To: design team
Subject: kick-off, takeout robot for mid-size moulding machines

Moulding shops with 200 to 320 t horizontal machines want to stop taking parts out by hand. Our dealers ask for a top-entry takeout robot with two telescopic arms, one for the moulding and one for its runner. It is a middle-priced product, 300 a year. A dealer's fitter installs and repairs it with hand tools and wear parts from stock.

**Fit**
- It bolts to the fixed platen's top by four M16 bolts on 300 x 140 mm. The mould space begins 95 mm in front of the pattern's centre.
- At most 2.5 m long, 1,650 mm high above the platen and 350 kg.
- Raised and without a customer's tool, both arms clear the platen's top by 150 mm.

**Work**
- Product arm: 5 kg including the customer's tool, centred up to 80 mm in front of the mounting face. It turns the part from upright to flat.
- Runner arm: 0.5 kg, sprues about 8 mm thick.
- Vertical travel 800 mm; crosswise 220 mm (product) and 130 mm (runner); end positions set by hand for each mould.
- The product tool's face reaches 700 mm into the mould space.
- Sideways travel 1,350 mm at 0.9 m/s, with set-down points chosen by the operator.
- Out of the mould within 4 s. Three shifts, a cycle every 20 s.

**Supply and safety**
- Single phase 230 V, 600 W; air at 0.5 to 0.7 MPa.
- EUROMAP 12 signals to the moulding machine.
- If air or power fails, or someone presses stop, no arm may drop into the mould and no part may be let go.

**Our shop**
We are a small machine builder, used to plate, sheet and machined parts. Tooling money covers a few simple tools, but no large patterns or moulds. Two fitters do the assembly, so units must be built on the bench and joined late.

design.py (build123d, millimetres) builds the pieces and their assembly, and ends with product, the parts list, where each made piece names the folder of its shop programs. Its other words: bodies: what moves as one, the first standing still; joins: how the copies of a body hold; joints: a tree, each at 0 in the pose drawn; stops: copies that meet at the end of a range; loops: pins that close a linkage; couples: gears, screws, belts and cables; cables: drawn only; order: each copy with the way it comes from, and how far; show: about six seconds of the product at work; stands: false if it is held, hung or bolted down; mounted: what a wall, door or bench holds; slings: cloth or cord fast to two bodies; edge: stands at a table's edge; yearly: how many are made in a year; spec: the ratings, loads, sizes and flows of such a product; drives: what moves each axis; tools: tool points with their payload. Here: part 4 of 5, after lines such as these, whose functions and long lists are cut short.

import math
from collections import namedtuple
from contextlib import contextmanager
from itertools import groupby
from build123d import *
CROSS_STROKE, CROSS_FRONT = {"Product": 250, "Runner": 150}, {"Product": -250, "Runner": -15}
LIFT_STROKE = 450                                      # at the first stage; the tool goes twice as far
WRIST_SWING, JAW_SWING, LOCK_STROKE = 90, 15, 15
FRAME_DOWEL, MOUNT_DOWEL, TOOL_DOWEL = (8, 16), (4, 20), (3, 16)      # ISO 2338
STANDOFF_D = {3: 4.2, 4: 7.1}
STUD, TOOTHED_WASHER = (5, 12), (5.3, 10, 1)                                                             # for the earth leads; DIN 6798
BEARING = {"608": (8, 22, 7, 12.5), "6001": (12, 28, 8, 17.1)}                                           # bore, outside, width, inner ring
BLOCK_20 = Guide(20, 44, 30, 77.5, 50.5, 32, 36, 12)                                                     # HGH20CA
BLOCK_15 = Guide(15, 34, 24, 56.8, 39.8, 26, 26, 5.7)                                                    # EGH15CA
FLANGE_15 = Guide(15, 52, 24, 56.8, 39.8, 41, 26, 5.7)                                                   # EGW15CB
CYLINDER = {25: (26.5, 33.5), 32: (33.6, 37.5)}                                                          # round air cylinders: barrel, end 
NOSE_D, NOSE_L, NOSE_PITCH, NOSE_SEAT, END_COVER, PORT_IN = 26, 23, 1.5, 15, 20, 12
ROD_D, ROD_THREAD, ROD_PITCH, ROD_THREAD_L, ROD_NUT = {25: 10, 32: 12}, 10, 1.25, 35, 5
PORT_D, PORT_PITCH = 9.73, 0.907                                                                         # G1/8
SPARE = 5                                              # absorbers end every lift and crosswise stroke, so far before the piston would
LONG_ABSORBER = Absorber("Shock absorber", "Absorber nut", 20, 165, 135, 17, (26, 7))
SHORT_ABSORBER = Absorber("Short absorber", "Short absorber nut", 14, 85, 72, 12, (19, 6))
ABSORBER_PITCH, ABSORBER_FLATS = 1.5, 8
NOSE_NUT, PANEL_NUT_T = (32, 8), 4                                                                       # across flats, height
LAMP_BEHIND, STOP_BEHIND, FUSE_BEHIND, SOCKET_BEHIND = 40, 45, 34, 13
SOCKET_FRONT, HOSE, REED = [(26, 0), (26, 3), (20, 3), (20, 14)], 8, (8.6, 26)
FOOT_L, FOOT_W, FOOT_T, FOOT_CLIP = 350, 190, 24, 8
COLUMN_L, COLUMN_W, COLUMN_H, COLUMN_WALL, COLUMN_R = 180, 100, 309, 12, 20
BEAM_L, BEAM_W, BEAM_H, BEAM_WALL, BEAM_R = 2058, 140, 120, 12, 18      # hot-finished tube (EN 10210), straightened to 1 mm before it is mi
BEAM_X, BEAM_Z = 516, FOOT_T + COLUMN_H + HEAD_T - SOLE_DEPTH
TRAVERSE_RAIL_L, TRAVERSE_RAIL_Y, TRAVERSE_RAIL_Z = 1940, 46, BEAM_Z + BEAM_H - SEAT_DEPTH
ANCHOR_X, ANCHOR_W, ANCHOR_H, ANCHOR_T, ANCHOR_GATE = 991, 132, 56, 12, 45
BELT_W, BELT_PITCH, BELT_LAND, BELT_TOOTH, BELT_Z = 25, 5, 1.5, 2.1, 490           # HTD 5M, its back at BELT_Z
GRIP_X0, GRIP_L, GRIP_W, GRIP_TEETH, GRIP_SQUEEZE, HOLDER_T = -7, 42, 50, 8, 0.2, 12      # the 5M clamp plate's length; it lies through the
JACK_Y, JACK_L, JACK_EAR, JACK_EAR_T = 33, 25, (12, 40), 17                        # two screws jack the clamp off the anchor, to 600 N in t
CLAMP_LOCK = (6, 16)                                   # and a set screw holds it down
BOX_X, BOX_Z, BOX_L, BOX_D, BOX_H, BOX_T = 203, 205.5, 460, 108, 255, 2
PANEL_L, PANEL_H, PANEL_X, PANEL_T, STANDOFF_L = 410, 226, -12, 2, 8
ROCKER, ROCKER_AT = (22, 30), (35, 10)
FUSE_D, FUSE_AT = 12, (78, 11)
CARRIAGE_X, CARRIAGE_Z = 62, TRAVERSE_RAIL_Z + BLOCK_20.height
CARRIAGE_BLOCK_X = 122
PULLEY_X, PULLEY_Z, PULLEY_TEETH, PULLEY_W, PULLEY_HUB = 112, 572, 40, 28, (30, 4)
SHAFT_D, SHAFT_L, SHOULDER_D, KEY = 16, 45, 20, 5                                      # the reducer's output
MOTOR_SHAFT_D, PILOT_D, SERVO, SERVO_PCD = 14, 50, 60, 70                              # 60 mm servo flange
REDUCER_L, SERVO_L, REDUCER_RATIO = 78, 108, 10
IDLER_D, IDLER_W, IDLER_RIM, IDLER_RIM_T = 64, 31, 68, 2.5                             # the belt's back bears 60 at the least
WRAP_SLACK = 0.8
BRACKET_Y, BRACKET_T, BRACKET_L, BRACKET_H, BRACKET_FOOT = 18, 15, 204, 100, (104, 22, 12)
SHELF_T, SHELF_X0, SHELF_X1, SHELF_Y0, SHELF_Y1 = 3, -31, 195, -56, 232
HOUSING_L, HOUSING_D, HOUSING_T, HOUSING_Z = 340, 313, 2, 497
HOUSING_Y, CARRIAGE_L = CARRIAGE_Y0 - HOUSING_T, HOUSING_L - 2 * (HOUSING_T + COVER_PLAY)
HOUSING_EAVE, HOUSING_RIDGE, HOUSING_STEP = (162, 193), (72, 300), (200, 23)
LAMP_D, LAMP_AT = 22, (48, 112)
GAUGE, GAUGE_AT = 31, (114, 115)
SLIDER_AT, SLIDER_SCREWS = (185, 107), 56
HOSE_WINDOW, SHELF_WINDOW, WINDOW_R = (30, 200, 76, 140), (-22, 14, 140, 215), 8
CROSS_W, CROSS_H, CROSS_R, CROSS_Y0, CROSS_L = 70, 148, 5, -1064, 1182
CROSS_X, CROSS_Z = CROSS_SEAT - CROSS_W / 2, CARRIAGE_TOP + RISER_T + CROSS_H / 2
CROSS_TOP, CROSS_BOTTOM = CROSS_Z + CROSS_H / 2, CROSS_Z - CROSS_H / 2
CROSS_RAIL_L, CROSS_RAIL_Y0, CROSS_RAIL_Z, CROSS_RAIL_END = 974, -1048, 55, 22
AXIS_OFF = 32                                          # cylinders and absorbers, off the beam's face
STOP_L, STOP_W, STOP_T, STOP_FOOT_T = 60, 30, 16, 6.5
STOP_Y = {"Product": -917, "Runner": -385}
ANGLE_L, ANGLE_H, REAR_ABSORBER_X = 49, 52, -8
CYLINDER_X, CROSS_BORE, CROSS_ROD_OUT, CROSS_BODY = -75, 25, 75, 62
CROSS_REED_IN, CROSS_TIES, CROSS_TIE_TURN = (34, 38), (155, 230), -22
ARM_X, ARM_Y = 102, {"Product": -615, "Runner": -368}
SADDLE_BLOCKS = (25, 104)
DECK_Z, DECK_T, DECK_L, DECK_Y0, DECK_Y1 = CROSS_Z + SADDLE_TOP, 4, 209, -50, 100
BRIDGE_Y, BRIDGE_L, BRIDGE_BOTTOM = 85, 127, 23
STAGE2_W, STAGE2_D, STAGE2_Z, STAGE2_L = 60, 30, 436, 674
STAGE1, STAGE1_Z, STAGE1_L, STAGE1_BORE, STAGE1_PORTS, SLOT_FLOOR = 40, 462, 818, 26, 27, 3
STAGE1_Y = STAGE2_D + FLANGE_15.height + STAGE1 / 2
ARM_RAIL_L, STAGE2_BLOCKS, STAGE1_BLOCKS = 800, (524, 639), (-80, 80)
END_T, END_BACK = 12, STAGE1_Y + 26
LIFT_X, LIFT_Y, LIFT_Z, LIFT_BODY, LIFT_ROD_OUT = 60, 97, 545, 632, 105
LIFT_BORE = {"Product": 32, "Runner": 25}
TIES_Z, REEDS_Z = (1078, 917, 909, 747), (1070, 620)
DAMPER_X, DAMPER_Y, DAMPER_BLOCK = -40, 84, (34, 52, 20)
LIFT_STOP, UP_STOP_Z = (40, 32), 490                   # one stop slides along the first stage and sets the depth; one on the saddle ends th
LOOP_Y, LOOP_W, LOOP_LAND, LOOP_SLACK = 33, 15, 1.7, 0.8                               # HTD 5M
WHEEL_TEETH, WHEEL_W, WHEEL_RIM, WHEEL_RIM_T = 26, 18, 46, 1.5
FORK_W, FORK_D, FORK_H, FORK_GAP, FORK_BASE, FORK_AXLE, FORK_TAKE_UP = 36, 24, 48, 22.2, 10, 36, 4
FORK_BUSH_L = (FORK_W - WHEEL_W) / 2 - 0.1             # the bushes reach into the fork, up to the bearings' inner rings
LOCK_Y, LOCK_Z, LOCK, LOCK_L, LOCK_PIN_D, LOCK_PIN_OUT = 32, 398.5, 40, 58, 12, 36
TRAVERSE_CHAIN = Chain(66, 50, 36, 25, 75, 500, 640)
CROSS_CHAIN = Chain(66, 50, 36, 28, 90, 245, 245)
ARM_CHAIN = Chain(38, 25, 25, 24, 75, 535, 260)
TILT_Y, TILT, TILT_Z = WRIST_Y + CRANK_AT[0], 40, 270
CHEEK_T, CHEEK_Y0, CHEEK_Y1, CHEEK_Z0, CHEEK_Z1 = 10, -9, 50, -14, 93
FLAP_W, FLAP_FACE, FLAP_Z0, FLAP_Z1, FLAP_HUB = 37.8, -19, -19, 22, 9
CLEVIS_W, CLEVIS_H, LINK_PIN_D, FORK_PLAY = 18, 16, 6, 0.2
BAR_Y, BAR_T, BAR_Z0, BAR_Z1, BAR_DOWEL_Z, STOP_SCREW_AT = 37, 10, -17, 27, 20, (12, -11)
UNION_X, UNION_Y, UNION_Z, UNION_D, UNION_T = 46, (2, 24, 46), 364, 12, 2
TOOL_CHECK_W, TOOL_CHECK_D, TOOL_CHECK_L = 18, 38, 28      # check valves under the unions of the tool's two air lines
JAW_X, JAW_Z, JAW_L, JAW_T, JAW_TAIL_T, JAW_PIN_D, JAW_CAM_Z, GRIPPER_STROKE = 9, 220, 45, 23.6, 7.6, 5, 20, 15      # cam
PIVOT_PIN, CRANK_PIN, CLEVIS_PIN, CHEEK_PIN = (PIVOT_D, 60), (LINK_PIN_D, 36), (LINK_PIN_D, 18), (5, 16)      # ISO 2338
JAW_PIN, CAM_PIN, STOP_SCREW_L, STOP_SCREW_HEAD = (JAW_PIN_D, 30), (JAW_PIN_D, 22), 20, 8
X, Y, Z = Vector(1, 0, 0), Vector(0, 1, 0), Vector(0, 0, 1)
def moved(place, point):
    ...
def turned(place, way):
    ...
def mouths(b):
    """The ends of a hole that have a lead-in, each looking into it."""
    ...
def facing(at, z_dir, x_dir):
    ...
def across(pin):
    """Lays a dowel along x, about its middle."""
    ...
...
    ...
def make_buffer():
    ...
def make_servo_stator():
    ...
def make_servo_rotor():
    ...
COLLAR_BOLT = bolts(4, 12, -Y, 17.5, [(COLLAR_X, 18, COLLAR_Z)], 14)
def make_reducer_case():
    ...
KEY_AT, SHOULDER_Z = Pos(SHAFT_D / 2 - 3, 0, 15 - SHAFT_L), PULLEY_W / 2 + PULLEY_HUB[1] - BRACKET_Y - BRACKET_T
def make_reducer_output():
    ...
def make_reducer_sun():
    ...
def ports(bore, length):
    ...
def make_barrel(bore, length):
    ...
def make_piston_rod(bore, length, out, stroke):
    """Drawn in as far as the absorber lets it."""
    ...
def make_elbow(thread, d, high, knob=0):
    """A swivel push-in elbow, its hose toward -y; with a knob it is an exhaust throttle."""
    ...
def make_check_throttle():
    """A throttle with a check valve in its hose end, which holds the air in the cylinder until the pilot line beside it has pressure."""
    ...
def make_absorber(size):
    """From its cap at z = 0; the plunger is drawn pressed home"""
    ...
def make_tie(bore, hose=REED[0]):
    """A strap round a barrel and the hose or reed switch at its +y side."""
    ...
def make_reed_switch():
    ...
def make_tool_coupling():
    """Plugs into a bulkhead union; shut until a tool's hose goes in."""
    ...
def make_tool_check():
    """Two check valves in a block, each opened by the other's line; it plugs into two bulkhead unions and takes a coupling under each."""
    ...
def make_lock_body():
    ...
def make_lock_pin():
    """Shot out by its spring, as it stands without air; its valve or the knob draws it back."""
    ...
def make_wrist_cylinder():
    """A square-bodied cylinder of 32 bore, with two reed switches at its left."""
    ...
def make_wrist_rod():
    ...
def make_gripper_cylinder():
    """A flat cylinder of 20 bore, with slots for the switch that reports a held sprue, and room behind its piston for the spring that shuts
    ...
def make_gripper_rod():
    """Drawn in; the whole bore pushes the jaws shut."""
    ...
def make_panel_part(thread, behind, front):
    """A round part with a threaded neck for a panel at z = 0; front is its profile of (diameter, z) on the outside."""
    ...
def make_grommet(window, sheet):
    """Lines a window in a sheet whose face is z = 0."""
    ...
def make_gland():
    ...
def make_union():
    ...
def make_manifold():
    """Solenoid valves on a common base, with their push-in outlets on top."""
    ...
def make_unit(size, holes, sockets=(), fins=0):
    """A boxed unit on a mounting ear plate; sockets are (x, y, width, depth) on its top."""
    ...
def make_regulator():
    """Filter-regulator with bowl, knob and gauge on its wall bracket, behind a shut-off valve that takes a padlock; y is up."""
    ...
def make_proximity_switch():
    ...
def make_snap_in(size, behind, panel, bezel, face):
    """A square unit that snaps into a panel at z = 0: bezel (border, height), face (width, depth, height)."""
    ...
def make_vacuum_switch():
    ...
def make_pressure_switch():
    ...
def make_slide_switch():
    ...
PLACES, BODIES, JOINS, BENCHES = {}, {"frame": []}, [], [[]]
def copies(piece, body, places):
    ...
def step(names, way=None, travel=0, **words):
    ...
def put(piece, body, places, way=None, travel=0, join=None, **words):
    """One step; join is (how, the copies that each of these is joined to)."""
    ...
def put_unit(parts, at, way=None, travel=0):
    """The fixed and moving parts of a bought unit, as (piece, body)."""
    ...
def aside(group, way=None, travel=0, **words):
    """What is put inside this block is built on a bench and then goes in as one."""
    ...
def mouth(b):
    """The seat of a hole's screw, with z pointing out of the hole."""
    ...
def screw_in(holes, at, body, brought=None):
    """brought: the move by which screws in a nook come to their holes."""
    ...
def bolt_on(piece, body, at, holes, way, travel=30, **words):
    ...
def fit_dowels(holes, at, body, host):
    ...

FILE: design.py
def put_sheet(piece, body, at, holes, way=None, travel=0, join=None):
    """A sheet with the clinch nuts that are pressed into it."""
    sheet = put(piece, body, at, way, travel, join)
    for (m, out), like in groupby([b for b in holes if b.nut], key=lambda b: (b.nut, b.way)):
        put(f"Clinch nut M{m}", body, [at * Plane(b.at + b.way * b.depth, z_dir=b.way).location for b in like], turned(at, out), 5, ("press", sheet))
    return sheet


def bolt_sheet_on(piece, body, at, holes, way, travel=30):
    with aside(f"{body} {piece.lower()}", way, travel):
        put_sheet(piece, body, at, holes)
    screw_in(holes, at, body)


def fit_earth_studs(holes, at, sheet, wall):
    for b in holes:
        seat, out = at * Plane(b.at, z_dir=b.way).location, turned(at, b.way)
        put("Earth stud", "frame", seat, -out, STUD[1] + 2, ("press", sheet))
        put("Toothed washer", "frame", seat * Pos(0, 0, wall), out, STUD[1])
        put("Earth nut", "frame", seat * Pos(0, 0, wall + TOOTHED_WASHER[2]), out, STUD[1])


def fit_in_panel(piece, nut, body, at, wall, behind):
    out = turned(at, Z)
    put(piece, body, at, out, behind + 2)
    put(nut, body, at * Pos(0, 0, -wall - PANEL_NUT_T), -out, behind - wall + 2)


def fit_board(piece, body, at, holes, sheet):
    out = turned(at, Z)
    put("Standoff M3", body, [at * Pos(b.at.X, b.at.Y, -STANDOFF_L) for b in holes], -out, STANDOFF_L + 2, ("press", sheet))
    bolt_on(piece, body, at, holes, out)


def fit_bearings(name, wheel, at, width, body, axle_body, sleeve):
    """Two bearings in a wheel, with a sleeve shut in between their inner rings."""
    wide = BEARING[name][2]
    for z, side in ((0, -1), (width - wide, 1)):
        _, outer = put_unit([(f"Bearing {name} inner", axle_body), (f"Bearing {name} outer", body)], at * Pos(0, 0, z), turned(at, Z * side), wide + 2)
        JOINS.append([outer, wheel, "press"])
        if side < 0:
            put(sleeve, axle_body, at * Pos(0, 0, wide), turned(at, Z), width)


def nipples_out(places):
    """Turns the first of two ball blocks round, so that a grease gun reaches both."""
    return [places[0] * HALF_TURN, places[1]]


def fit_port(piece, body, at, b, hose):
    """An elbow in a port, its hose pointing along hose."""
    out = turned(at, -b.way)
    put(piece, body, facing(moved(at, b.at), out, out.cross(hose)), out, 10)


def fit_chain(piece, body, at, ends):
    """ends: the holes and the body of its fixed and of its moving end."""
    put(piece, body, at, in_place="threaded")
    for holes, end_body in ends:
        screw_in(holes, at, end_body)


def fit_reed_switch(bore, body, barrel, at):
    switch = put("Reed switch", body, at * Pos(0, (CYLINDER[bore][0] + REED[0]) / 2, REED[1] / 2 + 2), turned(at, Y), 12)
    put(f"Cable tie {bore}", body, at, join=("tie", barrel, switch), in_place="tied")


def on_slot_nuts(piece, at, holes, way, travel):
    put("Slot nut", "carriage", [at * Pos(b.at.X, b.at.Y) for b in holes], -Y, at.position.Y - CROSS_Y0 + STOP_L)
    bolt_on(piece, "carriage", at, holes, way, travel)


def fit_absorber(size, body, at, face, thickness, nut_behind, tail_first=False):
    """at: its cap, with z toward its tail; face: how far along it the block begins."""
    back = turned(at, Z)
    put(size.piece, body, at, *((-back, size.length - face + 5) if tail_first else (back, face + thickness + 5)))
    if nut_behind:
        put(size.nut_piece, body, at * Pos(0, 0, face + thickness), back, size.length - face - thickness + 2)
    else:
        put(size.nut_piece, body, at * Pos(0, 0, face - size.nut[1]), -back, face + 2)


def rod_nut(body, at, z):
    put("Rod nut", body, at * Pos(0, 0, z), turned(at, -Z), ROD_THREAD_L)


def fit_cross_cylinder(arm, rod_at, barrel_body, rod_body):
    at, stroke = CROSS_CYLINDER_AT[arm], CROSS_STROKE[arm]
    barrel = step(copies(f"{arm} cross barrel", barrel_body, at) + copies(f"{arm} cross rod", rod_body, rod_at), -Y, CROSS_ROD_OUT + (rod_at.position - at.position).length + 5)
    for reed_at in CROSS_REEDS_AT[arm]:
        fit_reed_switch(CROSS_BORE, barrel_body, barrel, reed_at)
    if arm == "Product":
        put(f"Cable tie {CROSS_BORE}", barrel_body, [at * Location((0, 0, z), CROSS_TIE_TURN) for z in CROSS_TIES], join=("tie", barrel), in_place="tied")
    for b, hose in zip(ports(CROSS_BORE, stroke + CROSS_BODY), (-Y, Y)):
        fit_port("Throttle", barrel_body, at, b, hose)


def build_pedestal():
    foot = put("Foot", "frame", Pos())
    column = put("Column", "frame", Pos(0, 0, FOOT_T), Z, 20, ("weld", foot))
    webs = [put(piece, "frame", turn * Pos(COLUMN_L / 2, 0, FOOT_T), turned(turn, X), 100, ("weld", foot, column)) for piece, turn in (("Long web", Pos()), ("Short web", HALF_TURN))]
    fit_dowels(HEAD_DOWELS, HEAD_AT, "frame", put("Head plate", "frame", HEAD_AT, Z, 20, ("weld", column, *webs)))
    put("Traverse beam", "frame", BEAM_AT, Z, 20)
    for side in (-1, 1):
        screw_in([b for b in HEAD_BOLTS if b.at.Y * side > 0], HEAD_AT, "frame", Y * side * FOOT_W)
    for at in DOGS_AT:
        bolt_on("Home dog", "frame", at, DOG_HOLES, Z)
    for at in TRAVERSE_RAILS_AT:
        bolt_on("Traverse rail", "frame", at, TRAVERSE_RAIL_BOLTS, Z)
    bolt_sheet_on("Traverse tray", "frame", TRAY_AT, TRAY_HOLES, Y)
    for at in HANGERS_AT:
        bolt_on("Box hanger", "frame", at, HANGER_BOLTS, Y)


def build_control_box():
    with aside("box", Y, 30):
        box = put_sheet("Control box", "frame", BOX_AT, BOX_HOLES)
        put("Standoff M4", "frame", [BOX_AT * facing(b.at, Y, X) for b in BOX_STANDOFFS], -Y, STANDOFF_L + 2, ("press", box))
        for p in TOP_GLANDS:
            fit_in_panel("Cable gland", "Panel nut M20", "frame", BOX_AT * Pos(*p, BOX_H / 2), BOX_T, 10)
        for piece, p in zip(("Mains inlet", "Pendant socket", "Machine socket"), LEFT_END_PORTS):
            fit_in_panel(piece, "Panel nut M20", "frame", on_box_end(-1, *p), BOX_T, SOCKET_BEHIND)
        fit_in_panel("Fuse holder", "Panel nut M12", "frame", on_box_end(1, *FUSE_AT), BOX_T, FUSE_BEHIND)
        fit_earth_studs(BOX_STUDS, BOX_AT, box, BOX_T)
        put("Mains switch", "frame", on_box_end(1, *ROCKER_AT), X, 30, ("snap", box))
        bolt_on("Blanking plate", "frame", BLANK_PLATE_AT, BLANK_HOLES, X)
        bolt_on("Air regulator", "frame", REGULATOR_AT, REGULATOR_BOLTS, -X)
    screw_in(BOX_BOLTS, BOX_AT, "frame")
    with aside("gear", Y, BOX_D):
        panel = put_sheet("Gear panel", "frame", PANEL_AT, PANEL_HOLES)
        fit_earth_studs(PANEL_STUD, PANEL_AT, panel, PANEL_T)
        fit_board("Main board", "frame", MAIN_BOARD_AT, MAIN_BOARD_HOLES, panel)
        for piece, at, holes in PANEL_UNITS:
            bolt_on(piece, "frame", at, holes, Y, 100)
    screw_in(PANEL_BOLTS, PANEL_AT, "frame")
    with aside("box cover", Y, 60):
        fit_earth_studs(COVER_STUD, BOX_COVER_AT, put_sheet("Box cover", "frame", BOX_COVER_AT, BOX_COVER_HOLES), BOX_T)
        for piece, p in BUTTONS_AT.items():
            fit_in_panel(piece, "Panel nut M22", "frame", BOX_COVER_AT * facing(p, Y, X), BOX_T, STOP_BEHIND)
    screw_in(BOX_COVER_BOLTS, BOX_AT, "frame")

def build_carriage():
    with aside("carriage", -X, CARRIAGE_X + CARRIAGE_L - BEAM_X + BEAM_L / 2):
        fit_dowels(CARRIAGE_HOLES, CARRIAGE_AT, "carriage", put("Carriage plate", "carriage", CARRIAGE_AT))
        put("Block 20", "carriage", [Pos(CARRIAGE_X, side * TRAVERSE_RAIL_Y, TRAVERSE_RAIL_Z) * turn * Pos(-CARRIAGE_BLOCK_X, 0, 0) for turn in (Pos(), HALF_TURN) for side in (-1, 1)], -Z, 20)
        screw_in(BLOCK_BOLTS, CARRIAGE_AT, "carriage")
        bolt_on("Toothed washer", "carriage", EARTH_AT, EARTH_BOLT, Z)
        with aside("drive", Z, 40):
            put("Drive bracket", "carriage", BRACKET_AT)
            put_unit([("Reducer case", "carriage"), ("Reducer output", "drive pulley"), ("Reducer sun", "rotor")], REDUCER_AT, Y, SHAFT_L + 5)
            screw_in(REDUCER_BOLTS, BRACKET_AT, "carriage")
            put("Key", "drive pulley", REDUCER_AT * KEY_AT, Z, 10)
            put("Drive pulley", "drive pulley", PULLEY_AT, -Y, SHAFT_L)
            put("End washer", "drive pulley", END_WASHER_AT, -Y, 10)
            screw_in(END_WASHER_BOLT, END_WASHER_AT, "drive pulley")
            for body, at in zip(("left idler", "right idler"), IDLERS_AT):
                with aside(body, -Z, IDLER_RIM):
                    idler = put("Idler", body, at)
                    fit_bearings("6001", idler, at, IDLER_W, body, "carriage", "Idler sleeve")
                    put("Idler axle", "carriage", at, Y, IDLER_AXLE_L + 2)
                put("Washer M8", "carriage", at * Pos(0, 0, IDLER_W), -Y, 10)
                screw_in(IDLER_BOLT, at, "carriage")
            put("Belt loop", "carriage", Pos(PULLEY_X, 0, PULLEY_Z - WRAP_SLACK), in_place="threaded")
            _, rotor = put_unit([("Servo stator", "carriage"), ("Servo rotor", "rotor")], SERVO_AT, Y, 40)
            screw_in(COLLAR_BOLT, REDUCER_AT, "rotor", X * SERVO)
            JOINS.append(["Reducer sun-1", rotor, "clamp"])
            screw_in(SERVO_BOLTS, SERVO_AT, "carriage")
        screw_in(BRACKET_BOLTS, BRACKET_AT, "carriage")
        for piece, at in CARRIAGE_SWITCHES:
            bolt_on(piece, "carriage", at, SENSOR_BOLTS, turned(at, Z))
        bolt_sheet_on("Tow bracket", "carriage", TOW_AT, TOW_HOLES, Z)
    for end in BEAM_ENDS:
        bolt_on("Traverse cap", "frame", end * CAP_AT, CAP_HOLES, turned(end, X))
    put("Belt grip", "frame", [end * HOLDER_AT for end in BEAM_ENDS], Z, 40)
    put("Traverse belt", "frame", Pos(BEAM_X, 0, BELT_Z), in_place="threaded")
    for end in BEAM_ENDS:
        bolt_on("Belt holder", "frame", end * HOLDER_AT, HOLDER_HOLES, Z)
        bolt_on("Belt anchor", "frame", end * ANCHOR_AT, ANCHOR_BOLTS, Z, 60)
        put(f"Screw M6x{JACK_L}", "frame", [end * HOLDER_AT * facing((ANCHOR_T + JACK_L, b.at.Y, b.at.Z), X, Y) for b in JACK_HOLES], turned(end, X), JACK_L)
        put("Clamp screw", "frame", end * HOLDER_AT * Pos(ANCHOR_T / 2, 0, HOLDER_T + CLAMP_LOCK[1]), Z, CLAMP_LOCK[1] + 2)
        put("Buffer", "frame", [end * ANCHOR_AT * mouth(b) for b in BUFFER_HOLES], turned(end, -X), 15)


def build_cross_beam():
    with aside("crosswise beam", Z, 120):
        put("Cross beam", "carriage", CROSS_AT)
        with aside("riser", -Z, 30):
            fit_dowels(CROSS_DOWELS, RISER_AT, "carriage", put("Riser", "carriage", RISER_AT))
        screw_in(CROSS_BOLTS, RISER_AT, "carriage")
        for at in CROSS_RAILS_AT:
            bolt_on("Cross rail", "carriage", at, CROSS_RAIL_BOLTS, X)
        bolt_sheet_on("Cross tray", "carriage", CROSS_TRAY_AT, CROSS_TRAY_HOLES, -X)
    screw_in(RISER_BOLTS, RISER_AT, "carriage")


def build_wrist(A, body):
    with aside("wrist drive", -Z, 30):
        put("Wrist base", body, A * STAGE2_AT)
        put_unit([("Wrist cylinder", body), ("Wrist rod", "wrist rod")], A * TILT_AT, -Z, 20)
        screw_in(TILT_BOLTS, A * STAGE2_AT, body)
    screw_in(BASE_BOLTS, A * STAGE2_AT, body)
    with aside("flap", -Z, 40):
        flap = put("Wrist flap", "flap", A * WRIST_AT)
        put("Pivot pin", "flap", A * WRIST_AT * across(PIVOT_PIN), -X, PIVOT_PIN[1], ("press", flap))
        put("Wrist link", "wrist link", A * LINK_AT, Y, 30)
        put("Crank pin", "flap", A * LINK_AT * across(CRANK_PIN), -X, FLAP_W + 2, ("press", flap))
        clevis = put("Wrist clevis", "wrist rod", A * CLEVIS_AT, Z, 20)
        put("Clevis pin", "wrist rod", A * CLEVIS_AT * across(CLEVIS_PIN), -X, CLEVIS_W + 2, ("press", clevis))
        with aside("stop screw", -Z, STOP_SCREW_L):
            put("Stop screw", "flap", A * WRIST_AT * Pos(*STOP_SCREW_AT, -BAR_Y))
            put("Nut M6", "flap", A * WRIST_AT * facing((*STOP_SCREW_AT, FLAP_Z0), -Z, X), Z, STOP_SCREW_L)
        fit_dowels(TOOL_DOWELS, A * TOOL_AT, "flap", bolt_on("Tool plate", "flap", A * TOOL_AT, TOOL_BOLTS, -Y))
    for side, at in zip((-1, 1), CHEEKS_AT):
        with aside(f"cheek {side + 2}", X * side, 30):
            cheek = put("Wrist cheek", body, A * at)
            put("Wrist bush", body, A * at * facing((-side * CHEEK_T / 2, 0, 0), X * side, Y), X * -side, CHEEK_T + 2, ("press", cheek))
            put("Cheek dowel", body, [A * at * facing((side * CHEEK_T / 2, *p), X * -side, Y) for p in (CHEEK_DOWEL, BAR_DOWEL)], X * side, CHEEK_PIN[1] + 2, ("press", cheek))
        screw_in(cheek_bolts(side)[0], A * at, body)
        if side < 0:
            put("Wrist stop", body, A * BAR_AT, X, TILT + CHEEK_T)
        screw_in(cheek_bolts(side)[1], A * at, body)
    bolt_on("Union plate", body, A * UNION_PLATE_AT, UNION_BOLTS, X)
    unions = []
    for y in UNION_Y:
        unions.append(put("Bulkhead union", body, A * Pos(UNION_X, y, UNION_Z), Z, 20))
        put("Panel nut M12", body, A * Pos(UNION_X, y, UNION_Z - UNION_T - PANEL_NUT_T), -Z, 18)
    check = put("Tool check valve", body, A * TOOL_CHECK_AT, -Z, 12, ("press", *unions[1:]))
    for y, host, drop in zip(UNION_Y, (unions[0], check, check), (0, TOOL_CHECK_L, TOOL_CHECK_L)):      # the first is the vacuum's
        put("Tool coupling", body, A * Pos(UNION_X, y, UNION_Z - 18 - drop), -Z, 12, ("press", host))
    for b in TILT_PORTS:
        fit_port("Small throttle", body, A * TILT_AT, b, -Y)


def build_gripper(A, body):
    with aside("gripper drive", -Z, 30):
        put("Gripper bar", body, A * STAGE2_AT)
        put_unit([("Gripper cylinder", body), ("Gripper rod", "gripper rod")], A * GRIPPER_AT, -Z, 20)
        screw_in(GRIPPER_BOLTS, A * STAGE2_AT, body)
    screw_in(GRIP_BAR_BOLTS, A * STAGE2_AT, body)
    with aside("jaws", -Z, 40):
        back = put("Gripper side", body, A * SIDES_AT[1])
        pins = copies("Jaw pin", body, [A * at * Rot(0, 0, 90) * across(JAW_PIN) for at in JAWS_AT])
        step(pins, -Y, 10)
        put("Jaw", "left jaw", A * JAWS_AT[1], -Y, 30)
        with aside("yoke", -Y, 30):
            yoke = put("Gripper yoke", "gripper rod", A * YOKE_AT)
            put("Cam pin", "gripper rod", A * YOKE_AT * Rot(0, 0, 90) * across(CAM_PIN), -Y, CAM_PIN[1], ("press", yoke))
        put("Jaw", "right jaw", A * JAWS_AT[0], -Y, 30)
        front = put("Gripper side", body, A * SIDES_AT[0], -Y, 10)
        JOINS.extend([pin, side, "press"] for pin in pins for side in (back, front))
    for at in SIDES_AT:
        screw_in(SIDE_BOLTS, A * at, body)
    for b in GRIPPER_PORTS:
        fit_port("Small elbow", body, A * GRIPPER_AT, b, -Y)


def fit_arm_pulley(A, name, end, first):
    """A pulley goes sideways into the belt's loop, then into its fork; the two pulleys of an arm have their rims on opposite sides."""
    body, at = f"{name} {('lower', 'upper')[end]} pulley", A * FORKS_AT[end]
    wheel_at = at * facing((-WHEEL_W / 2, 0, FORK_AXLE), X, Y)
    axle_at = Pos(moved(at, (0, 0, FORK_AXLE))) * facing((FORK_OVER / 2, 0, 0), -X, Y)
    out = tuple(turned(at, Z) * 40)
    with aside(body, path=[out, tuple(turned(at, X) * 18), (0, -70, 0)] if end else [out, (40, 0, 0)]):
        wheel = put("Arm pulley", body, wheel_at)
        fit_bearings("608", wheel, wheel_at, WHEEL_W, body, first, "Pulley spacer")
    put("Pulley axle", first, axle_at, X, AXLE_L + 2)
    put("E-clip", first, axle_at * Pos(0, 0, AXLE_GROOVE[1] + 0.1), -Y, 14, ("snap", f"Pulley axle-{len(PLACES['Pulley axle'])}"))


def build_stages(arm, A, saddle, first, second):
    name = arm.lower()
    put("First stage", first, A * STAGE1_AT)
    for at in ARM_RAILS_AT:
        bolt_on("Arm rail", first, A * at, ARM_RAIL_BOLTS, turned(at, Z))
    put("Block 15", saddle, nipples_out([A * facing((0, STAGE1_Y + STAGE1 / 2, CROSS_Z + z), Y, Z) for z in STAGE1_BLOCKS]), -Z, 300)
    put("Slot nut", first, [A * DOWN_STOP_AT * Pos(b.at.X, b.at.Y) for b in LIFT_STOP_HOLES], Z, 2 * LIFT_STOP[0])
    bolt_on("Lift stop", first, A * DOWN_STOP_AT, LIFT_STOP_HOLES, -X)
    with aside(second, -Z, STAGE2_L + 10):
        put("Second stage", second, A * STAGE2_AT)
        for at in nipples_out(FRONT_BLOCKS_AT):
            bolt_on("Flanged block 15", second, A * at, FLANGE_BOLTS, Y)
        (build_wrist if arm == "Product" else build_gripper)(A, second)
        bolt_on("Stage clamp", second, A * STAGE_CLAMP_AT, STAGE_CLAMP_BOLTS, X)
        bolt_sheet_on("Chain carrier", second, A * CARRIER_AT, CARRIER_HOLES, -Y)
    for end, piece, at, fork_bolts, stage_bolts, way in ((0, "Foot plate", FOOT_PLATE_AT, FOOT_FORK_BOLTS, FOOT_STAGE_BOLTS, X), (1, "Top plate", TOP_PLATE_AT, TOP_FORK_BOLTS, TOP_STAGE_BOLTS, Z)):
        with aside(f"{name} {piece.lower()}", way, 120):
            fork = put("Pulley fork", first, A * FORKS_AT[end])
            for b in mouths(FORK_HOLES[-1]):
                put("Fork bush", first, A * FORKS_AT[end] * facing(b.at, b.way, Y), turned(FORKS_AT[end], -b.way), FORK_BUSH_L + 2, ("press", fork))
            bolt_on(piece, first, A * at, fork_bolts, Z * (2 * end - 1))
        screw_in(stage_bolts, A * at, first)
    put("Doubling belt", first, A * FORKS_AT[0] * Pos(0, 0, FORK_AXLE), Y, 70)
    for end in (0, 1):
        fit_arm_pulley(A, name, end, first)
    put("Jam screw", first, [A * TOP_PLATE_AT * Pos(b.at) for b in JAM_HOLES], Z, JAM_SCREW_L + 2)
    bolt_on("Belt clamp", second, A * FRONT_CLAMP_AT, CLAMP_HOLES, None, path=[(0, 10, 0), (60, 0, 0)])


def build_arm(arm):
    A, name = ARM_AT[arm], arm.lower()
    saddle, first, second, lock = (f"{name} {part}" for part in ("saddle", "first stage", "second stage", "lock pin"))
    with aside(f"{name} arm", -Y, ARM_Y[arm] - CROSS_Y0 + 200):
        fit_dowels(SADDLE_DOWELS, A * SADDLE_AT, saddle, put("Saddle", saddle, A * SADDLE_AT))
        put("Block 20", saddle, [at for side in (-1, 1) for at in nipples_out([A * facing((-ARM_X, y, CROSS_Z + side * CROSS_RAIL_Z), X, Y) for y in SADDLE_BLOCKS])], -X, 20)
        screw_in(SADDLE_BLOCK_BOLTS, A * SADDLE_AT, saddle)
        for piece, at, holes in [("Bridge", BRIDGE_AT, BRIDGE_BOLTS), ("Gusset", GUSSET_AT, GUSSET_BOLTS)] + [("Rod lug", LUG_AT, LUG_BOLTS)] * (arm == "Runner"):
            put(piece, saddle, A * at, -X, 20)
            screw_in(holes, A * SADDLE_AT, saddle)
        bolt_on("Lift stop", saddle, A * UP_STOP_AT, LIFT_STOP_HOLES, X)
        bracket = put("Arm bracket", saddle, A * BACK_AT, X, 20)
        screw_in(SADDLE_BACK_BOLTS, A * SADDLE_AT, saddle)
        fit_absorber(SHORT_ABSORBER, saddle, A * facing((REAR_ABSORBER_X - ARM_X, BRIDGE_Y + ROD_SEAT, CROSS_TOP + AXIS_OFF), -Y, X), ROD_SEAT - NOSE_SEAT, NOSE_SEAT, False, True)
        put("Damper block", saddle, A * DAMPER_AT, -Y, 20)
        screw_in(DAMPER_BOLTS, A * BACK_AT, saddle)
        fit_absorber(LONG_ABSORBER, saddle, A * facing((DAMPER_X, DAMPER_Y, DOWN_STOP_Z - LIFT_STROKE), -Z, Y), DOWN_STOP_Z - LIFT_STROKE - DECK_Z, DAMPER_BLOCK[2], False, True)
        with aside(f"{name} stages", -Y, 200):
            build_stages(arm, A, saddle, first, second)
        screw_in(BACK_BLOCK_BOLTS, A * BACK_AT, saddle)
        fit_absorber(SHORT_ABSORBER, first, A * facing((DAMPER_X, STAGE1_Y, UP_STOP_Z), -Z, Y), UP_STOP_Z - STAGE1_Z, END_T, True)
        lift_at, bore = A * MOUNT_AT, LIFT_BORE[arm]
        with aside(f"{name} lift", path=[(0, 0, 45), (150, 0, 0)]):
            put("Cylinder mount", saddle, lift_at)
            barrel, _ = put_unit([(f"{arm} lift barrel", saddle), (f"{arm} lift rod", first)], lift_at, Z, LIFT_ROD_OUT + 5)
            put("Nose nut", saddle, lift_at * Pos(0, 0, -NOSE_SEAT - NOSE_NUT[1]), -Z, LIFT_ROD_OUT)
            rod_nut(first, lift_at, STAGE1_Z - LIFT_Z)
            put(f"Cable tie {bore}", saddle, [lift_at * Pos(0, 0, z - LIFT_Z) for z in TIES_Z], join=("tie", barrel), in_place="tied")
            for at in LIFT_REEDS_AT:
                fit_reed_switch(bore, saddle, barrel, A * at)
            for piece, b, hose in zip(("Check throttle", "Throttle"), ports(bore, LIFT_BODY), (Z, -Z)):
                fit_port(piece, saddle, lift_at, b, hose)
        screw_in(MOUNT_BOLTS, A * BACK_AT, saddle)
        fit_dowels(MOUNT_DOWELS, A * BACK_AT, saddle, bracket)
        rod_nut(first, lift_at, STAGE1_Z - END_T - ROD_NUT - LIFT_Z)
        bolt_on("Belt clamp", saddle, A * BACK_CLAMP_AT, CLAMP_HOLES, None, path=[(0, -10, 0), (60, 0, 0)])
        bolt_on("Cylinder guard", saddle, A * GUARD_AT, GUARD_BOLTS, Y, 70)
        bolt_on("Belt cover", first, A * COVER_AT, COVER_HOLES, (X - Y).normalized())
        put_unit([("Lock cylinder", saddle), ("Lock pin", lock)], A * LOCK_AT, -X, LOCK_PIN_OUT + 5)
        screw_in(LOCK_BOLTS, A * LOCK_AT, saddle)
        fit_port("Small elbow", saddle, A * LOCK_AT, LOCK_PORT[0], Y)
        bolt_on("Proximity switch", saddle, A * UP_SENSOR_AT, SENSOR_BOLTS, -Y)
        if arm == "Product":
            fit_cross_cylinder(arm, CROSS_CYLINDER_AT[arm], saddle, "carriage")
            put("Nose nut", saddle, CROSS_CYLINDER_AT[arm] * Pos(0, 0, -NOSE_SEAT - NOSE_NUT[1]), Y, CROSS_ROD_OUT)
            rod_nut("carriage", CROSS_CYLINDER_AT[arm], -ROD_SEAT)


def build_crosswise_drives():
    """Everything slides on from the beam's free end, the hindmost first."""
    for arm in ("Runner", "Product"):
        on_slot_nuts(REAR_STOPS[arm], REAR_STOPS_AT[arm], ANGLE_BOLTS, Z, 60)
        build_arm(arm)
        if arm == "Runner":
            on_slot_nuts("Nose angle", NOSE_ANGLE_AT, ANGLE_BOLTS, -Y, 80)
            put("Nose nut", "carriage", CROSS_CYLINDER_AT[arm] * Location((0, 0, -NOSE_SEAT - NOSE_NUT[1]), 30), -Z, 40)
            put("Rod nut", "runner saddle", RUNNER_ROD_AT * Pos(0, 0, -ROD_SEAT), -Z, 40)
            fit_cross_cylinder(arm, RUNNER_ROD_AT, "carriage", "runner saddle")
            rod_nut("runner saddle", RUNNER_ROD_AT, -CROSS_ROD_OUT + ROD_NUT)
        else:
            rod_nut("carriage", CROSS_CYLINDER_AT[arm], -CROSS_ROD_OUT + ROD_NUT)
        on_slot_nuts("Stop block", Pos(CROSS_X, STOP_Y[arm], CROSS_TOP), STOP_BOLTS, Z, 60)
        fit_absorber(LONG_ABSORBER, "carriage", facing((CROSS_X, CROSS_STOP_Y[arm], CROSS_TOP + AXIS_OFF), -Y, X), CROSS_STOP_Y[arm] - STOP_Y[arm] - STOP_T / 2, STOP_T, arm == "Runner")
    for arm, A in ARM_AT.items():
        saddle, second = f"{arm.lower()} saddle", f"{arm.lower()} second stage"
        bolt_on("Deck", saddle, A * DECK_AT, DECK_BOLTS, Z)
        bolt_on("Junction box", saddle, A * JUNCTION_AT, JUNCTION_BOLTS, Z)
        bolt_on("Chain post", saddle, A * POST_AT, POST_BOLTS, Z)
        fit_chain("Arm chain", saddle, A * ARM_CHAIN_AT, [(ARM_CHAIN_FIXED, saddle), (ARM_CHAIN_MOVING, second)])
    put("Chain shoe", "product saddle", ARM_AT["Product"] * SHOE_AT, Z, 20)
    fit_chain("Cross chain", "carriage", CROSS_CHAIN_AT, [(CROSS_CHAIN_FIXED, "carriage"), (CROSS_CHAIN_MOVING, "product saddle")])

def build_housing():
    bolt_on("Pulley guard", "carriage", BRACKET_AT, HOOD_HOLES, Z, BRACKET_H + 10)
    with aside("valves", Z, 30):
        shelf = put_sheet("Valve shelf", "carriage", SHELF_AT, SHELF_HOLES)
        put("Shelf grommet", "carriage", SHELF_AT * Pos(0, 0, SHELF_T), Z, 10, ("snap", shelf))
        fit_board("IO board", "carriage", IO_BOARD_AT, IO_BOARD_HOLES, shelf)
        bolt_on("Valve manifold", "carriage", MANIFOLD_AT, MANIFOLD_BOLTS, Z)
        put("Pressure switch", "carriage", PRESSURE_AT, Z, 10)
        bolt_on("Vacuum ejector", "carriage", EJECTOR_AT, EJECTOR_BOLTS, Z)
    screw_in(SHELF_BOLTS, SHELF_AT, "carriage")
    with aside("housing", Z, HOUSING_RIDGE[1] + 10):
        housing = put_sheet("Housing", "carriage", HOUSING_AT, HOUSING_HOLES)
        side = put_sheet("Housing side", "carriage", HOUSING_AT, HOUSING_SIDE_HOLES, -X, 30, ("weld", housing))
        put("Hose grommet", "carriage", HOUSING_AT * facing((HOUSING_T - HOUSING_L / 2, 0, 0), X, Y), X, 10, ("snap", side))
        fit_in_panel("Alarm lamp", "Panel nut M22", "carriage", on_housing(*LAMP_AT), HOUSING_T, LAMP_BEHIND)
        put("Vacuum switch", "carriage", on_housing(*GAUGE_AT), X, 40, ("snap", housing))
        put("Slide switch", "carriage", on_housing(*SLIDER_AT), -X, 15)
        screw_in(SLIDER_BOLTS, HOUSING_AT, "carriage")
    screw_in(HOUSING_BOLTS[:3], HOUSING_AT, "carriage")
    screw_in(HOUSING_BOLTS[3::2], HOUSING_AT, "carriage", Z * HOUSING_RIDGE[1])
    screw_in(HOUSING_BOLTS[4::2], HOUSING_AT, "carriage", Y * HOUSING_D)
    fit_chain("Traverse chain", "carriage", TRAVERSE_CHAIN_AT, [(TRAVERSE_CHAIN_FIXED, "frame"), (TRAVERSE_CHAIN_MOVING, "carriage")])
    bolt_sheet_on("Housing back", "carriage", HOUSING_BACK_AT, HOUSING_BACK_HOLES, Y)
    with aside("lid", Z, 160):
        lid = put("Lid", "carriage", LID_AT)
        put("Lid gable", "carriage", GABLES_AT, -Z, 160, ("weld", lid))
    for at in GABLES_AT:
        screw_in(GABLE_HOLES, at, "carriage")
    bolt_on("Cross cap", "carriage", NOSE_CAP_AT, NOSE_CAP_HOLES, -Y)


for build in (build_pedestal, build_control_box, build_carriage, build_cross_beam, build_crosswise_drives, build_housing):
    build()


def placed(piece, shape):
    return [at * shape for at in PLACES[piece]]


if __name__ == "__main__":
    assembly = Compound(children=[
        *placed("Foot", make_foot()),  # Foot
        *placed("Column", make_column()),  # Column
        *placed("Long web", make_long_web()),  # Long web
        *placed("Short web", make_short_web()),  # Short web
        *placed("Head plate", make_head_plate()),  # Head plate
        *placed("Traverse beam", make_traverse_beam()),  # Traverse beam
        *placed("Traverse cap", make_traverse_cap()),  # Traverse cap
        *placed("Belt anchor", make_belt_anchor()),  # Belt anchor
        *placed("Belt holder", make_belt_holder()),  # Belt holder
        *placed("Belt grip", make_belt_grip()),  # Belt grip
        *placed("Home dog", make_home_dog()),  # Home dog
        *placed("Traverse tray", make_traverse_tray()),  # Traverse tray
        *placed("Box hanger", make_box_hanger()),  # Box hanger
        *placed("Control box", make_control_box()),  # Control box
        *placed("Box cover", make_box_cover()),  # Box cover
        *placed("Gear panel", make_gear_panel()),  # Gear panel
        *placed("Blanking plate", make_blanking_plate()),  # Blanking plate
        *placed("Main board", make_main_board()),  # Main board
        *placed("IO board", make_io_board()),  # IO board
        *placed("Carriage plate", make_carriage_plate()),  # Carriage plate
        *placed("Drive bracket", make_drive_bracket()),  # Drive bracket
        *placed("Pulley guard", make_pulley_guard()),  # Pulley guard
        *placed("Drive pulley", make_drive_pulley()),  # Drive pulley
        *placed("Idler", make_idler()),  # Idler
        *placed("Idler axle", make_idler_axle()),  # Idler axle
        *placed("Idler sleeve", make_idler_sleeve()),  # Idler sleeve
        *placed("End washer", make_end_washer()),  # End washer
        *placed("Riser", make_riser()),  # Riser
        *placed("Tow bracket", make_tow_bracket()),  # Tow bracket
        *placed("Valve shelf", make_valve_shelf()),  # Valve shelf
        *placed("Housing", make_housing()),  # Housing
        *placed("Housing side", make_housing_side()),  # Housing side
        *placed("Housing back", make_housing_back()),  # Housing back
        *placed("Lid", make_lid()),  # Lid
        *placed("Lid gable", make_lid_gable()),  # Lid gable
        *placed("Cross beam", make_cross_beam()),  # Cross beam
        *placed("Cross cap", make_cross_cap()),  # Cross cap
        *placed("Cross tray", make_cross_tray()),  # Cross tray
        *placed("Stop block", make_stop_block()),  # Stop block
        *placed("Rod angle", make_rod_angle()),  # Rod angle
        *placed("Rear stop", make_rear_stop()),  # Rear stop
        *placed("Nose angle", make_nose_angle()),  # Nose angle
        *placed("Saddle", make_saddle()),  # Saddle
        *placed("Bridge", make_bridge()),  # Bridge
        *placed("Gusset", make_gusset()),  # Gusset
        *placed("Rod lug", make_rod_lug()),  # Rod lug
        *placed("Deck", make_deck()),  # Deck
        *placed("Chain shoe", make_chain_shoe()),  # Chain shoe
        *placed("Chain post", make_chain_post()),  # Chain post
        *placed("Arm bracket", make_arm_bracket()),  # Arm bracket
        *placed("Cylinder mount", make_cylinder_mount()),  # Cylinder mount
        *placed("Damper block", make_damper_block()),  # Damper block
        *placed("Lift stop", make_lift_stop()),  # Lift stop
        *placed("Cylinder guard", make_cylinder_guard()),  # Cylinder guard
        *placed("First stage", make_first_stage()),  # First stage
        *placed("Foot plate", make_foot_plate()),  # Foot plate
        *placed("Top plate", make_top_plate()),  # Top plate
        *placed("Pulley fork", make_pulley_fork()),  # Pulley fork
        *placed("Arm pulley", make_arm_pulley()),  # Arm pulley
        *placed("Pulley axle", make_pulley_axle()),  # Pulley axle
        *placed("Pulley spacer", make_pulley_spacer()),  # Pulley spacer
        *placed("Fork bush", make_fork_bush()),  # Fork bush
        *placed("Belt cover", make_belt_cover()),  # Belt cover
        *placed("Belt clamp", make_belt_clamp()),  # Belt clamp
        *placed("Second stage", make_second_stage()),  # Second stage
        *placed("Stage clamp", make_stage_clamp()),  # Stage clamp
        *placed("Chain carrier", make_chain_carrier()),  # Chain carrier
        *placed("Wrist base", make_wrist_base()),  # Wrist base
        *placed("Wrist cheek", make_wrist_cheek()),  # Wrist cheek
        *placed("Wrist bush", make_wrist_bush()),  # Wrist bush
        *placed("Wrist flap", make_wrist_flap()),  # Wrist flap
        *placed("Wrist link", make_wrist_link()),  # Wrist link
        *placed("Wrist clevis", make_wrist_clevis()),  # Wrist clevis
        *placed("Wrist stop", make_wrist_stop()),  # Wrist stop
        *placed("Tool plate", make_tool_plate()),  # Tool plate
        *placed("Union plate", make_union_plate()),  # Union plate
        *placed("Gripper bar", make_gripper_bar()),  # Gripper bar
        *placed("Gripper side", make_gripper_side()),  # Gripper side
        *placed("Jaw", make_jaw()),  # Jaw
        *placed("Gripper yoke", make_gripper_yoke()),  # Gripper yoke
        *placed("Traverse rail", make_rail(20, TRAVERSE_RAIL_L, TRAVERSE_RAIL_BOLTS)),  # Traverse rail
        *placed("Cross rail", make_rail(20, CROSS_RAIL_L, CROSS_RAIL_BOLTS)),  # Cross rail
        *placed("Arm rail", make_rail(15, ARM_RAIL_L, ARM_RAIL_BOLTS)),  # Arm rail
        *placed("Block 20", make_block(BLOCK_20, BLOCK_20_HOLES)),  # Block 20
        *placed("Block 15", make_block(BLOCK_15, BLOCK_15_HOLES)),  # Block 15
        *placed("Flanged block 15", make_block(FLANGE_15, FLANGE_BOLTS)),  # Flanged block 15
        *placed("Traverse belt", make_traverse_belt()),  # Traverse belt
        *placed("Belt loop", make_belt_loop()),  # Belt loop
        *placed("Doubling belt", make_doubling_belt()),  # Doubling belt
        *placed("Traverse chain", make_chain(TRAVERSE_CHAIN, TRAVERSE_CHAIN_FIXED + TRAVERSE_CHAIN_MOVING, 0.9)),  # Traverse chain
        *placed("Cross chain", make_chain(CROSS_CHAIN, CROSS_CHAIN_FIXED + CROSS_CHAIN_MOVING, 0.9)),  # Cross chain
        *placed("Arm chain", make_chain(ARM_CHAIN, ARM_CHAIN_FIXED + ARM_CHAIN_MOVING, 0.6)),  # Arm chain
        *placed("Buffer", make_buffer()),  # Buffer
        *placed("Servo stator", make_servo_stator()),  # Servo stator
        *placed("Servo rotor", make_servo_rotor()),  # Servo rotor
        *placed("Reducer case", make_reducer_case()),  # Reducer case
        *placed("Reducer output", make_reducer_output()),  # Reducer output
        *placed("Reducer sun", make_reducer_sun()),  # Reducer sun
        *placed("Key", make_key()),  # Key
        *placed("Bearing 6001 inner", make_inner_ring("6001")),  # Bearing 6001 inner
        *placed("Bearing 6001 outer", make_outer_ring("6001")),  # Bearing 6001 outer
        *placed("Bearing 608 inner", make_inner_ring("608")),  # Bearing 608 inner
        *placed("Bearing 608 outer", make_outer_ring("608")),  # Bearing 608 outer
        *placed("Product cross barrel", make_barrel(CROSS_BORE, CROSS_BODY + CROSS_STROKE["Product"])),  # Product cross barrel
        *placed("Product cross rod", make_piston_rod(CROSS_BORE, CROSS_BODY + CROSS_STROKE["Product"], CROSS_ROD_OUT, CROSS_STROKE["Product"])),  # Product cross rod
        *placed("Runner cross barrel", make_barrel(CROSS_BORE, CROSS_BODY + CROSS_STROKE["Runner"])),  # Runner cross barrel
        *placed("Runner cross rod", make_piston_rod(CROSS_BORE, CROSS_BODY + CROSS_STROKE["Runner"], CROSS_ROD_OUT, CROSS_STROKE["Runner"])),  # Runner cross rod
        *placed("Product lift barrel", make_barrel(LIFT_BORE["Product"], LIFT_BODY)),  # Product lift barrel
        *placed("Product lift rod", make_piston_rod(LIFT_BORE["Product"], LIFT_BODY, LIFT_ROD_OUT, LIFT_STROKE)),  # Product lift rod
        *placed("Runner lift barrel", make_barrel(LIFT_BORE["Runner"], LIFT_BODY)),  # Runner lift barrel
        *placed("Runner lift rod", make_piston_rod(LIFT_BORE["Runner"], LIFT_BODY, LIFT_ROD_OUT, LIFT_STROKE)),  # Runner lift rod
        *placed("Lock cylinder", make_lock_body()),  # Lock cylinder
        *placed("Lock pin", make_lock_pin()),  # Lock pin
        *placed("Wrist cylinder", make_wrist_cylinder()),  # Wrist cylinder
        *placed("Wrist rod", make_wrist_rod()),  # Wrist rod
        *placed("Gripper cylinder", make_gripper_cylinder()),  # Gripper cylinder
        *placed("Gripper rod", make_gripper_rod()),  # Gripper rod
        *placed("Shock absorber", make_absorber(LONG_ABSORBER)),  # Shock absorber
        *placed("Short absorber", make_absorber(SHORT_ABSORBER)),  # Short absorber
        *placed("Throttle", make_elbow(PORT_D, 14, 18, 7)),  # Throttle
        *placed("Check throttle", make_check_throttle()),  # Check throttle
        *placed("Small elbow", make_elbow(5, 10, 14)),  # Small elbow
        *placed("Small throttle", make_elbow(5, 10, 14, 5)),  # Small throttle
        *placed("Bulkhead union", make_union()),  # Bulkhead union
        *placed("Tool coupling", make_tool_coupling()),  # Tool coupling
        *placed("Tool check valve", make_tool_check()),  # Tool check valve
        *placed("Cable tie 25", make_tie(25)),  # Cable tie 25
        *placed("Cable tie 32", make_tie(32)),  # Cable tie 32
        *placed("Reed switch", make_reed_switch()),  # Reed switch
        *placed("Junction box", make_unit((28, 56, 16), JUNCTION_BOLTS)),  # Junction box
        *placed("Valve manifold", make_manifold()),  # Valve manifold
        *placed("Vacuum ejector", make_unit((20, 72, 46), EJECTOR_BOLTS, [(0, y, 12, 12) for y in (-22, 0, 22)])),  # Vacuum ejector
        *placed("Air regulator", make_regulator()),  # Air regulator
        *placed("Servo drive", make_unit((124, 160, 62), DRIVE_BOLTS, [(-46, 42, 14, 56), (-46, -20, 14, 40), (-46, -62, 12, 22), (-18, 42, 12, 44)], 6)),  # Servo drive
        *placed("Power supply", make_unit((82, 130, 38), SUPPLY_BOLTS, [(0, -56, 66, 12)])),  # Power supply
        *placed("Contactor", make_unit((56, 45, 62), CONTACTOR_BOLTS, [(x, 0, 10, 40) for x in (-21, 21)])),  # Contactor
        *placed("Safety relay", make_unit((99, 22.5, 56), RELAY_BOLTS, [(x, 0, 16, 20) for x in (-38, 38)])),  # Safety relay
        *placed("Line filter", make_unit((60, 45, 30), FILTER_BOLTS, [(x, 0, 10, 30) for x in (-22, 22)])),  # Line filter
        *placed("Mains switch", make_snap_in(ROCKER, 25, BOX_T, (2, 2.5), (16, 23, 3))),  # Mains switch
        *placed("Fuse holder", make_panel_part(FUSE_D, FUSE_BEHIND, [(16, 0), (16, 4), (13, 4), (13, 11)])),  # Fuse holder
        *placed("Mains inlet", make_panel_part(SOCKET_D, SOCKET_BEHIND, SOCKET_FRONT)),  # Mains inlet
        *placed("Pendant socket", make_panel_part(SOCKET_D, SOCKET_BEHIND, SOCKET_FRONT)),  # Pendant socket
        *placed("Machine socket", make_panel_part(SOCKET_D, SOCKET_BEHIND, SOCKET_FRONT)),  # Machine socket
        *placed("Stop button", make_panel_part(LAMP_D, STOP_BEHIND, [(29, 0), (29, 10), (20, 10), (20, 18), (40, 20), (40, 27), (30, 31)])),  # Stop button
        *placed("Reset button", make_panel_part(LAMP_D, STOP_BEHIND, [(29, 0), (29, 10), (23, 10), (23, 12)])),  # Reset button
        *placed("Alarm lamp", make_panel_part(LAMP_D, LAMP_BEHIND, [(36, 0), (36, 5), (32, 6), (30, 11), (20, 14)])),  # Alarm lamp
        *placed("Vacuum switch", make_vacuum_switch()),  # Vacuum switch
        *placed("Pressure switch", make_pressure_switch()),  # Pressure switch
        *placed("Slide switch", make_slide_switch()),  # Slide switch
        *placed("Proximity switch", make_proximity_switch()),  # Proximity switch
        *placed("Limit switch", make_proximity_switch()),  # Limit switch
        *placed("Cable gland", make_gland()),  # Cable gland
        *placed("Hose grommet", make_grommet(HOSE_WINDOW, HOUSING_T)),  # Hose grommet
        *placed("Shelf grommet", make_grommet(SHELF_WINDOW, SHELF_T)),  # Shelf grommet
        *placed("Panel nut M12", make_nut(12, 15, PANEL_NUT_T)),  # Panel nut M12
        *placed("Panel nut M20", make_nut(20, 24, PANEL_NUT_T)),  # Panel nut M20
        *placed("Panel nut M22", make_nut(22, 27, PANEL_NUT_T)),  # Panel nut M22
        *placed("Nose nut", make_nut(NOSE_D, *NOSE_NUT)),  # Nose nut
        *placed("Absorber nut", make_nut(LONG_ABSORBER.d, *LONG_ABSORBER.nut)),  # Absorber nut
        *placed("Short absorber nut", make_nut(SHORT_ABSORBER.d, *SHORT_ABSORBER.nut)),  # Short absorber nut
        *placed("Rod nut", make_nut(ROD_THREAD, 16, ROD_NUT)),  # Rod nut
        *placed("Nut M6", make_nut(6, 10, 3.2)),  # Nut M6
        *placed("Earth nut", make_nut(5, 8, 4.7)),  # Earth nut
        *placed("Earth stud", make_stud()),  # Earth stud
        *placed("Toothed washer", make_ring(*TOOTHED_WASHER)),  # Toothed washer
        *placed("Clinch nut M3", make_clinch_nut(3)),  # Clinch nut M3
        *placed("Clinch nut M4", make_clinch_nut(4)),  # Clinch nut M4
        *placed("Slot nut", make_slot_nut()),  # Slot nut
        *placed("Standoff M3", make_ring(3, STANDOFF_D[3], STANDOFF_L)),  # Standoff M3
        *placed("Standoff M4", make_ring(4, STANDOFF_D[4], STANDOFF_L)),  # Standoff M4
        *placed("Washer M8", make_ring(*HEAVY_WASHER)),  # Washer M8
        *placed("E-clip", make_e_clip()),  # E-clip
        *placed("Pivot pin", make_dowel(*PIVOT_PIN)),  # Pivot pin
        *placed("Crank pin", make_dowel(*CRANK_PIN)),  # Crank pin
        *placed("Clevis pin", make_dowel(*CLEVIS_PIN)),  # Clevis pin
        *placed("Cheek dowel", make_dowel(*CHEEK_PIN)),  # Cheek dowel
        *placed("Jaw pin", make_dowel(*JAW_PIN)),  # Jaw pin
        *placed("Cam pin", make_dowel(*CAM_PIN)),  # Cam pin
        *placed("Dowel 3x16", make_dowel(*TOOL_DOWEL)),  # Dowel 3x16
        *placed("Dowel 4x20", make_dowel(*MOUNT_DOWEL)),  # Dowel 4x20
        *placed("Dowel 8x16", make_dowel(*FRAME_DOWEL)),  # Dowel 8x16
        *placed("Stop screw", make_stop_screw()),  # Stop screw
        *placed("Clamp screw", make_set_screw(*CLAMP_LOCK)),  # Clamp screw
        *placed("Jam screw", make_set_screw(5, JAM_SCREW_L)),  # Jam screw
        *placed("Screw M3x22", make_screw(3, 22)),  # Screw M3x22
        *placed("Screw M4x6", make_screw(4, 6)),  # Screw M4x6
        *placed("Screw M4x8", make_screw(4, 8)),  # Screw M4x8
        *placed("Screw M4x12", make_screw(4, 12)),  # Screw M4x12
        *placed("Screw M4x16", make_screw(4, 16)),  # Screw M4x16
        *placed("Screw M4x25", make_screw(4, 25)),  # Screw M4x25
        *placed("Screw M4x30", make_screw(4, 30)),  # Screw M4x30
        *placed("Screw M5x10", make_screw(5, 10)),  # Screw M5x10
        *placed("Screw M5x12", make_screw(5, 12)),  # Screw M5x12
        *placed("Screw M5x16", make_screw(5, 16)),  # Screw M5x16
        *placed("Screw M5x20", make_screw(5, 20)),  # Screw M5x20
        *placed("Screw M5x25", make_screw(5, 25)),  # Screw M5x25
        *placed("Screw M5x40", make_screw(5, 40)),  # Screw M5x40
        *placed("Screw M5x60", make_screw(5, 60)),  # Screw M5x60
        *placed("Screw M5x70", make_screw(5, 70)),  # Screw M5x70
        *placed("Screw M6x12", make_screw(6, 12)),  # Screw M6x12
        *placed("Screw M6x16", make_screw(6, 16)),  # Screw M6x16
        *placed("Screw M6x20", make_screw(6, 20)),  # Screw M6x20
        *placed("Screw M6x25", make_screw(6, 25)),  # Screw M6x25
        *placed("Screw M6x30", make_screw(6, 30)),  # Screw M6x30
        *placed("Screw M8x16", make_screw(8, 16)),  # Screw M8x16
        *placed("Screw M8x20", make_screw(8, 20)),  # Screw M8x20
        *placed("Screw M8x25", make_screw(8, 25)),  # Screw M8x25
        *placed("Screw M8x30", make_screw(8, 30)),  # Screw M8x30
        *placed("Screw M8x50", make_screw(8, 50)),  # Screw M8x50
        *placed("Screw M10x40", make_screw(10, 40)),  # Screw M10x40
        *placed("Screw M12x30", make_screw(12, 30)),  # Screw M12x30
        *placed("Button screw M3x6", make_button_screw(3, 6)),  # Button screw M3x6
        *placed("Button screw M3x8", make_button_screw(3, 8)),  # Button screw M3x8
        *placed("Button screw M4x6", make_button_screw(4, 6)),  # Button screw M4x6
        *placed("Button screw M4x8", make_button_screw(4, 8)),  # Button screw M4x8
        *placed("Button screw M4x10", make_button_screw(4, 10)),  # Button screw M4x10
        *placed("Button screw M4x16", make_button_screw(4, 16)),  # Button screw M4x16
        *placed("Button screw M5x8", make_button_screw(5, 8)),  # Button screw M5x8
        *placed("Button screw M5x12", make_button_screw(5, 12)),  # Button screw M5x12
        *placed("Button screw M5x20", make_button_screw(5, 20)),  # Button screw M5x20
    ])

# ================================================================ product
STEEL, SHEET, BAR, PROFILE = "mild steel S235", "steel DC01", "aluminium 6061-T6", "aluminium 6063-T6"
CREAM, SLATE, RED, SILVER = "#dcdccf paint", "#4f545a paint", "#b5161b plastic", "anodised aluminium"
STOCK = [
    (STEEL, CREAM, "Foot, Column, Long web, Short web, Head plate, Traverse beam, Box hanger, Carriage plate, Riser, Saddle, Arm bracket, Deck, Chain post"),
    (SHEET, CREAM, "Traverse tray, Control box, Box cover, Blanking plate, Housing, Housing side, Housing back, Cross tray, Cylinder guard"),
    (SHEET, SLATE, "Lid, Lid gable"),
    (SHEET, "zinc steel", "Gear panel, Tow bracket, Valve shelf, Pulley guard, Union plate"),
    (STEEL, "zinc steel", "Home dog, End washer, Chain carrier, Gripper side"),
    ("aluminium 5052-H32", CREAM, "Belt cover"),
    (PROFILE, CREAM, "Cross beam, First stage, Second stage"),
    (BAR, CREAM, "Bridge, Gusset, Foot plate, Top plate, Wrist base, Gripper bar"),
    (BAR, SILVER, "Belt anchor, Belt holder, Belt grip, Drive bracket, Idler, Stop block, Rod angle, Rear stop, Nose angle, Rod lug, Chain shoe, Cylinder mount, Damper block, "
                  "Lift stop, Pulley fork, Arm pulley, Belt clamp, Stage clamp, Wrist cheek, Wrist flap, Wrist clevis, Tool plate"),
    ("aluminium 7075-T6", SILVER, "Drive pulley"),
    ("steel C45", "blackened steel", "Idler axle, Idler sleeve, Pulley axle, Pulley spacer, Fork bush, Wrist link, Gripper yoke"),
    ("steel C45", "zinc steel", "Wrist stop, Jaw"),
    ("phosphor bronze", "bronze", "Wrist bush"),
    ("ABS", RED, "Traverse cap, Cross cap"),
    ("FR4", "green", "Main board, IO board"),
]


def inside(holes):
    """The tapped holes of a piece, made or bought."""
    return [{"male": False, "d": b.d, "pitch": b.pitch, "from": tuple(b.at), "to": tuple(b.at + b.way * b.depth)} for b in holes if b.kind == "tap"]


MADE = {piece: {"folder": piece.lower().replace(" ", "_"), "material": material, "finish": finish} for material, finish, pieces in STOCK for piece in pieces.split(", ")}
for piece, holes in (("Stop block", STOP_HOLES), ("Damper block", DAMPER_HOLES), ("Wrist flap", FLAP_HOLES), ("Top plate", TOP_PLATE_HOLES),
                     ("Foot plate", FOOT_PLATE_HOLES), ("Bridge", BRIDGE_HOLES), ("Belt anchor", ANCHOR_HOLES), ("Belt grip", GRIP_HOLES)):
    MADE[piece]["threads"] = inside(holes)


def thread(d, pitch, z0, z1, male=True):
    return [{"male": male, "d": d, "pitch": pitch, "from": (0, 0, z0), "to": (0, 0, z1)}]


def bought(name, material, finish, grams, threads=()):
    return {"bought": name, "material": material, "finish": finish, "grams": grams, **({"threads": threads} if threads else {})}


def air_cylinder(piece, bore, stroke, length, out, barrel_grams, rod_grams, extra):
    name = f"double-acting air cylinder, bore {bore}, stroke {stroke + 2 * SPARE}, 0.7 MPa, magnetic piston, {extra}"
    return {f"{piece} barrel": bought(name, "aluminium", "stainless steel", barrel_grams, thread(NOSE_D, NOSE_PITCH, 0, -NOSE_L) + inside(ports(bore, length))),
            f"{piece} rod": bought(name, "steel", "chrome", rod_grams, thread(ROD_THREAD, ROD_PITCH, ROD_THREAD_L - out, -out))}


def absorber(size, rating, grams, nut_grams):
    screwed = f"M{size.d} x {ABSORBER_PITCH}"
    return {size.piece: bought(f"hydraulic shock absorber {screwed}, {rating}, with end stop", "steel", "blackened steel", grams,
                               thread(size.d, ABSORBER_PITCH, size.length - size.body, size.length - ABSORBER_FLATS)),
            size.nut_piece: bought(f"lock nut {screwed}", "steel", "blackened steel", nut_grams, thread(size.d, ABSORBER_PITCH, 0, size.nut[1], False))}


BLACK, GREY, ORANGE, BRIGHT = "black plastic", "#b9bcbc plastic", "#e08a1e plastic", "nickel"
SERVO_NAME = "AC servo motor 400 W, 200 V 2.8 A, 1.27 N m, 3000 rpm, with encoder"
REDUCER_NAME = f"planetary reducer {REDUCER_RATIO}:1, 60 mm flange, {SHAFT_D} mm shaft in taper roller bearings, 2800 N radial"      # the belt's two runs pull with 1200 N
BELT_NAME, LOCK_NAME = f"toothed belt HTD 5M-{BELT_W}, steel cords, open ended, {BELT_CUT} long", f"locking air cylinder, bore 25, stroke {LOCK_STROKE}, spring out, with pull knob"
WRIST_NAME = "square air cylinder, bore 32, stroke 40, with air cushions, two reed switches and tapped side faces"
GRIPPER_NAME = f"flat double-acting air cylinder, bore 20, stroke {GRIPPER_STROKE}, with spring out (30 N out, 60 N in), reed switch and tapped side faces"
BOUGHT = {
    "Traverse rail": bought(f"profile rail HGR20 x {TRAVERSE_RAIL_L}", "steel", "steel", 4300),
    "Cross rail": bought(f"profile rail HGR20 x {CROSS_RAIL_L}", "steel", "steel", 2150),
    "Arm rail": bought(f"profile rail EGR15U x {ARM_RAIL_L}", "steel", "steel", 1000),
    "Block 20": bought("ball guide block HGH20CA", "steel", "blackened steel", 300, inside(BLOCK_20_HOLES)),
    "Block 15": bought("ball guide block EGH15CA", "steel", "steel", 150, inside(BLOCK_15_HOLES)),
    "Flanged block 15": bought("ball guide block EGW15CB", "steel", "steel", 210),
    "Traverse belt": bought(BELT_NAME, "rubber", "black rubber", 250),
    "Belt loop": bought(BELT_NAME, "rubber", "black rubber", 20),

    "Doubling belt": bought(f"endless toothed belt HTD 5M-{LOOP_W}, {round(2 * LOOP_SPAN / BELT_PITCH + WHEEL_TEETH)} teeth", "rubber", "black rubber", 80),
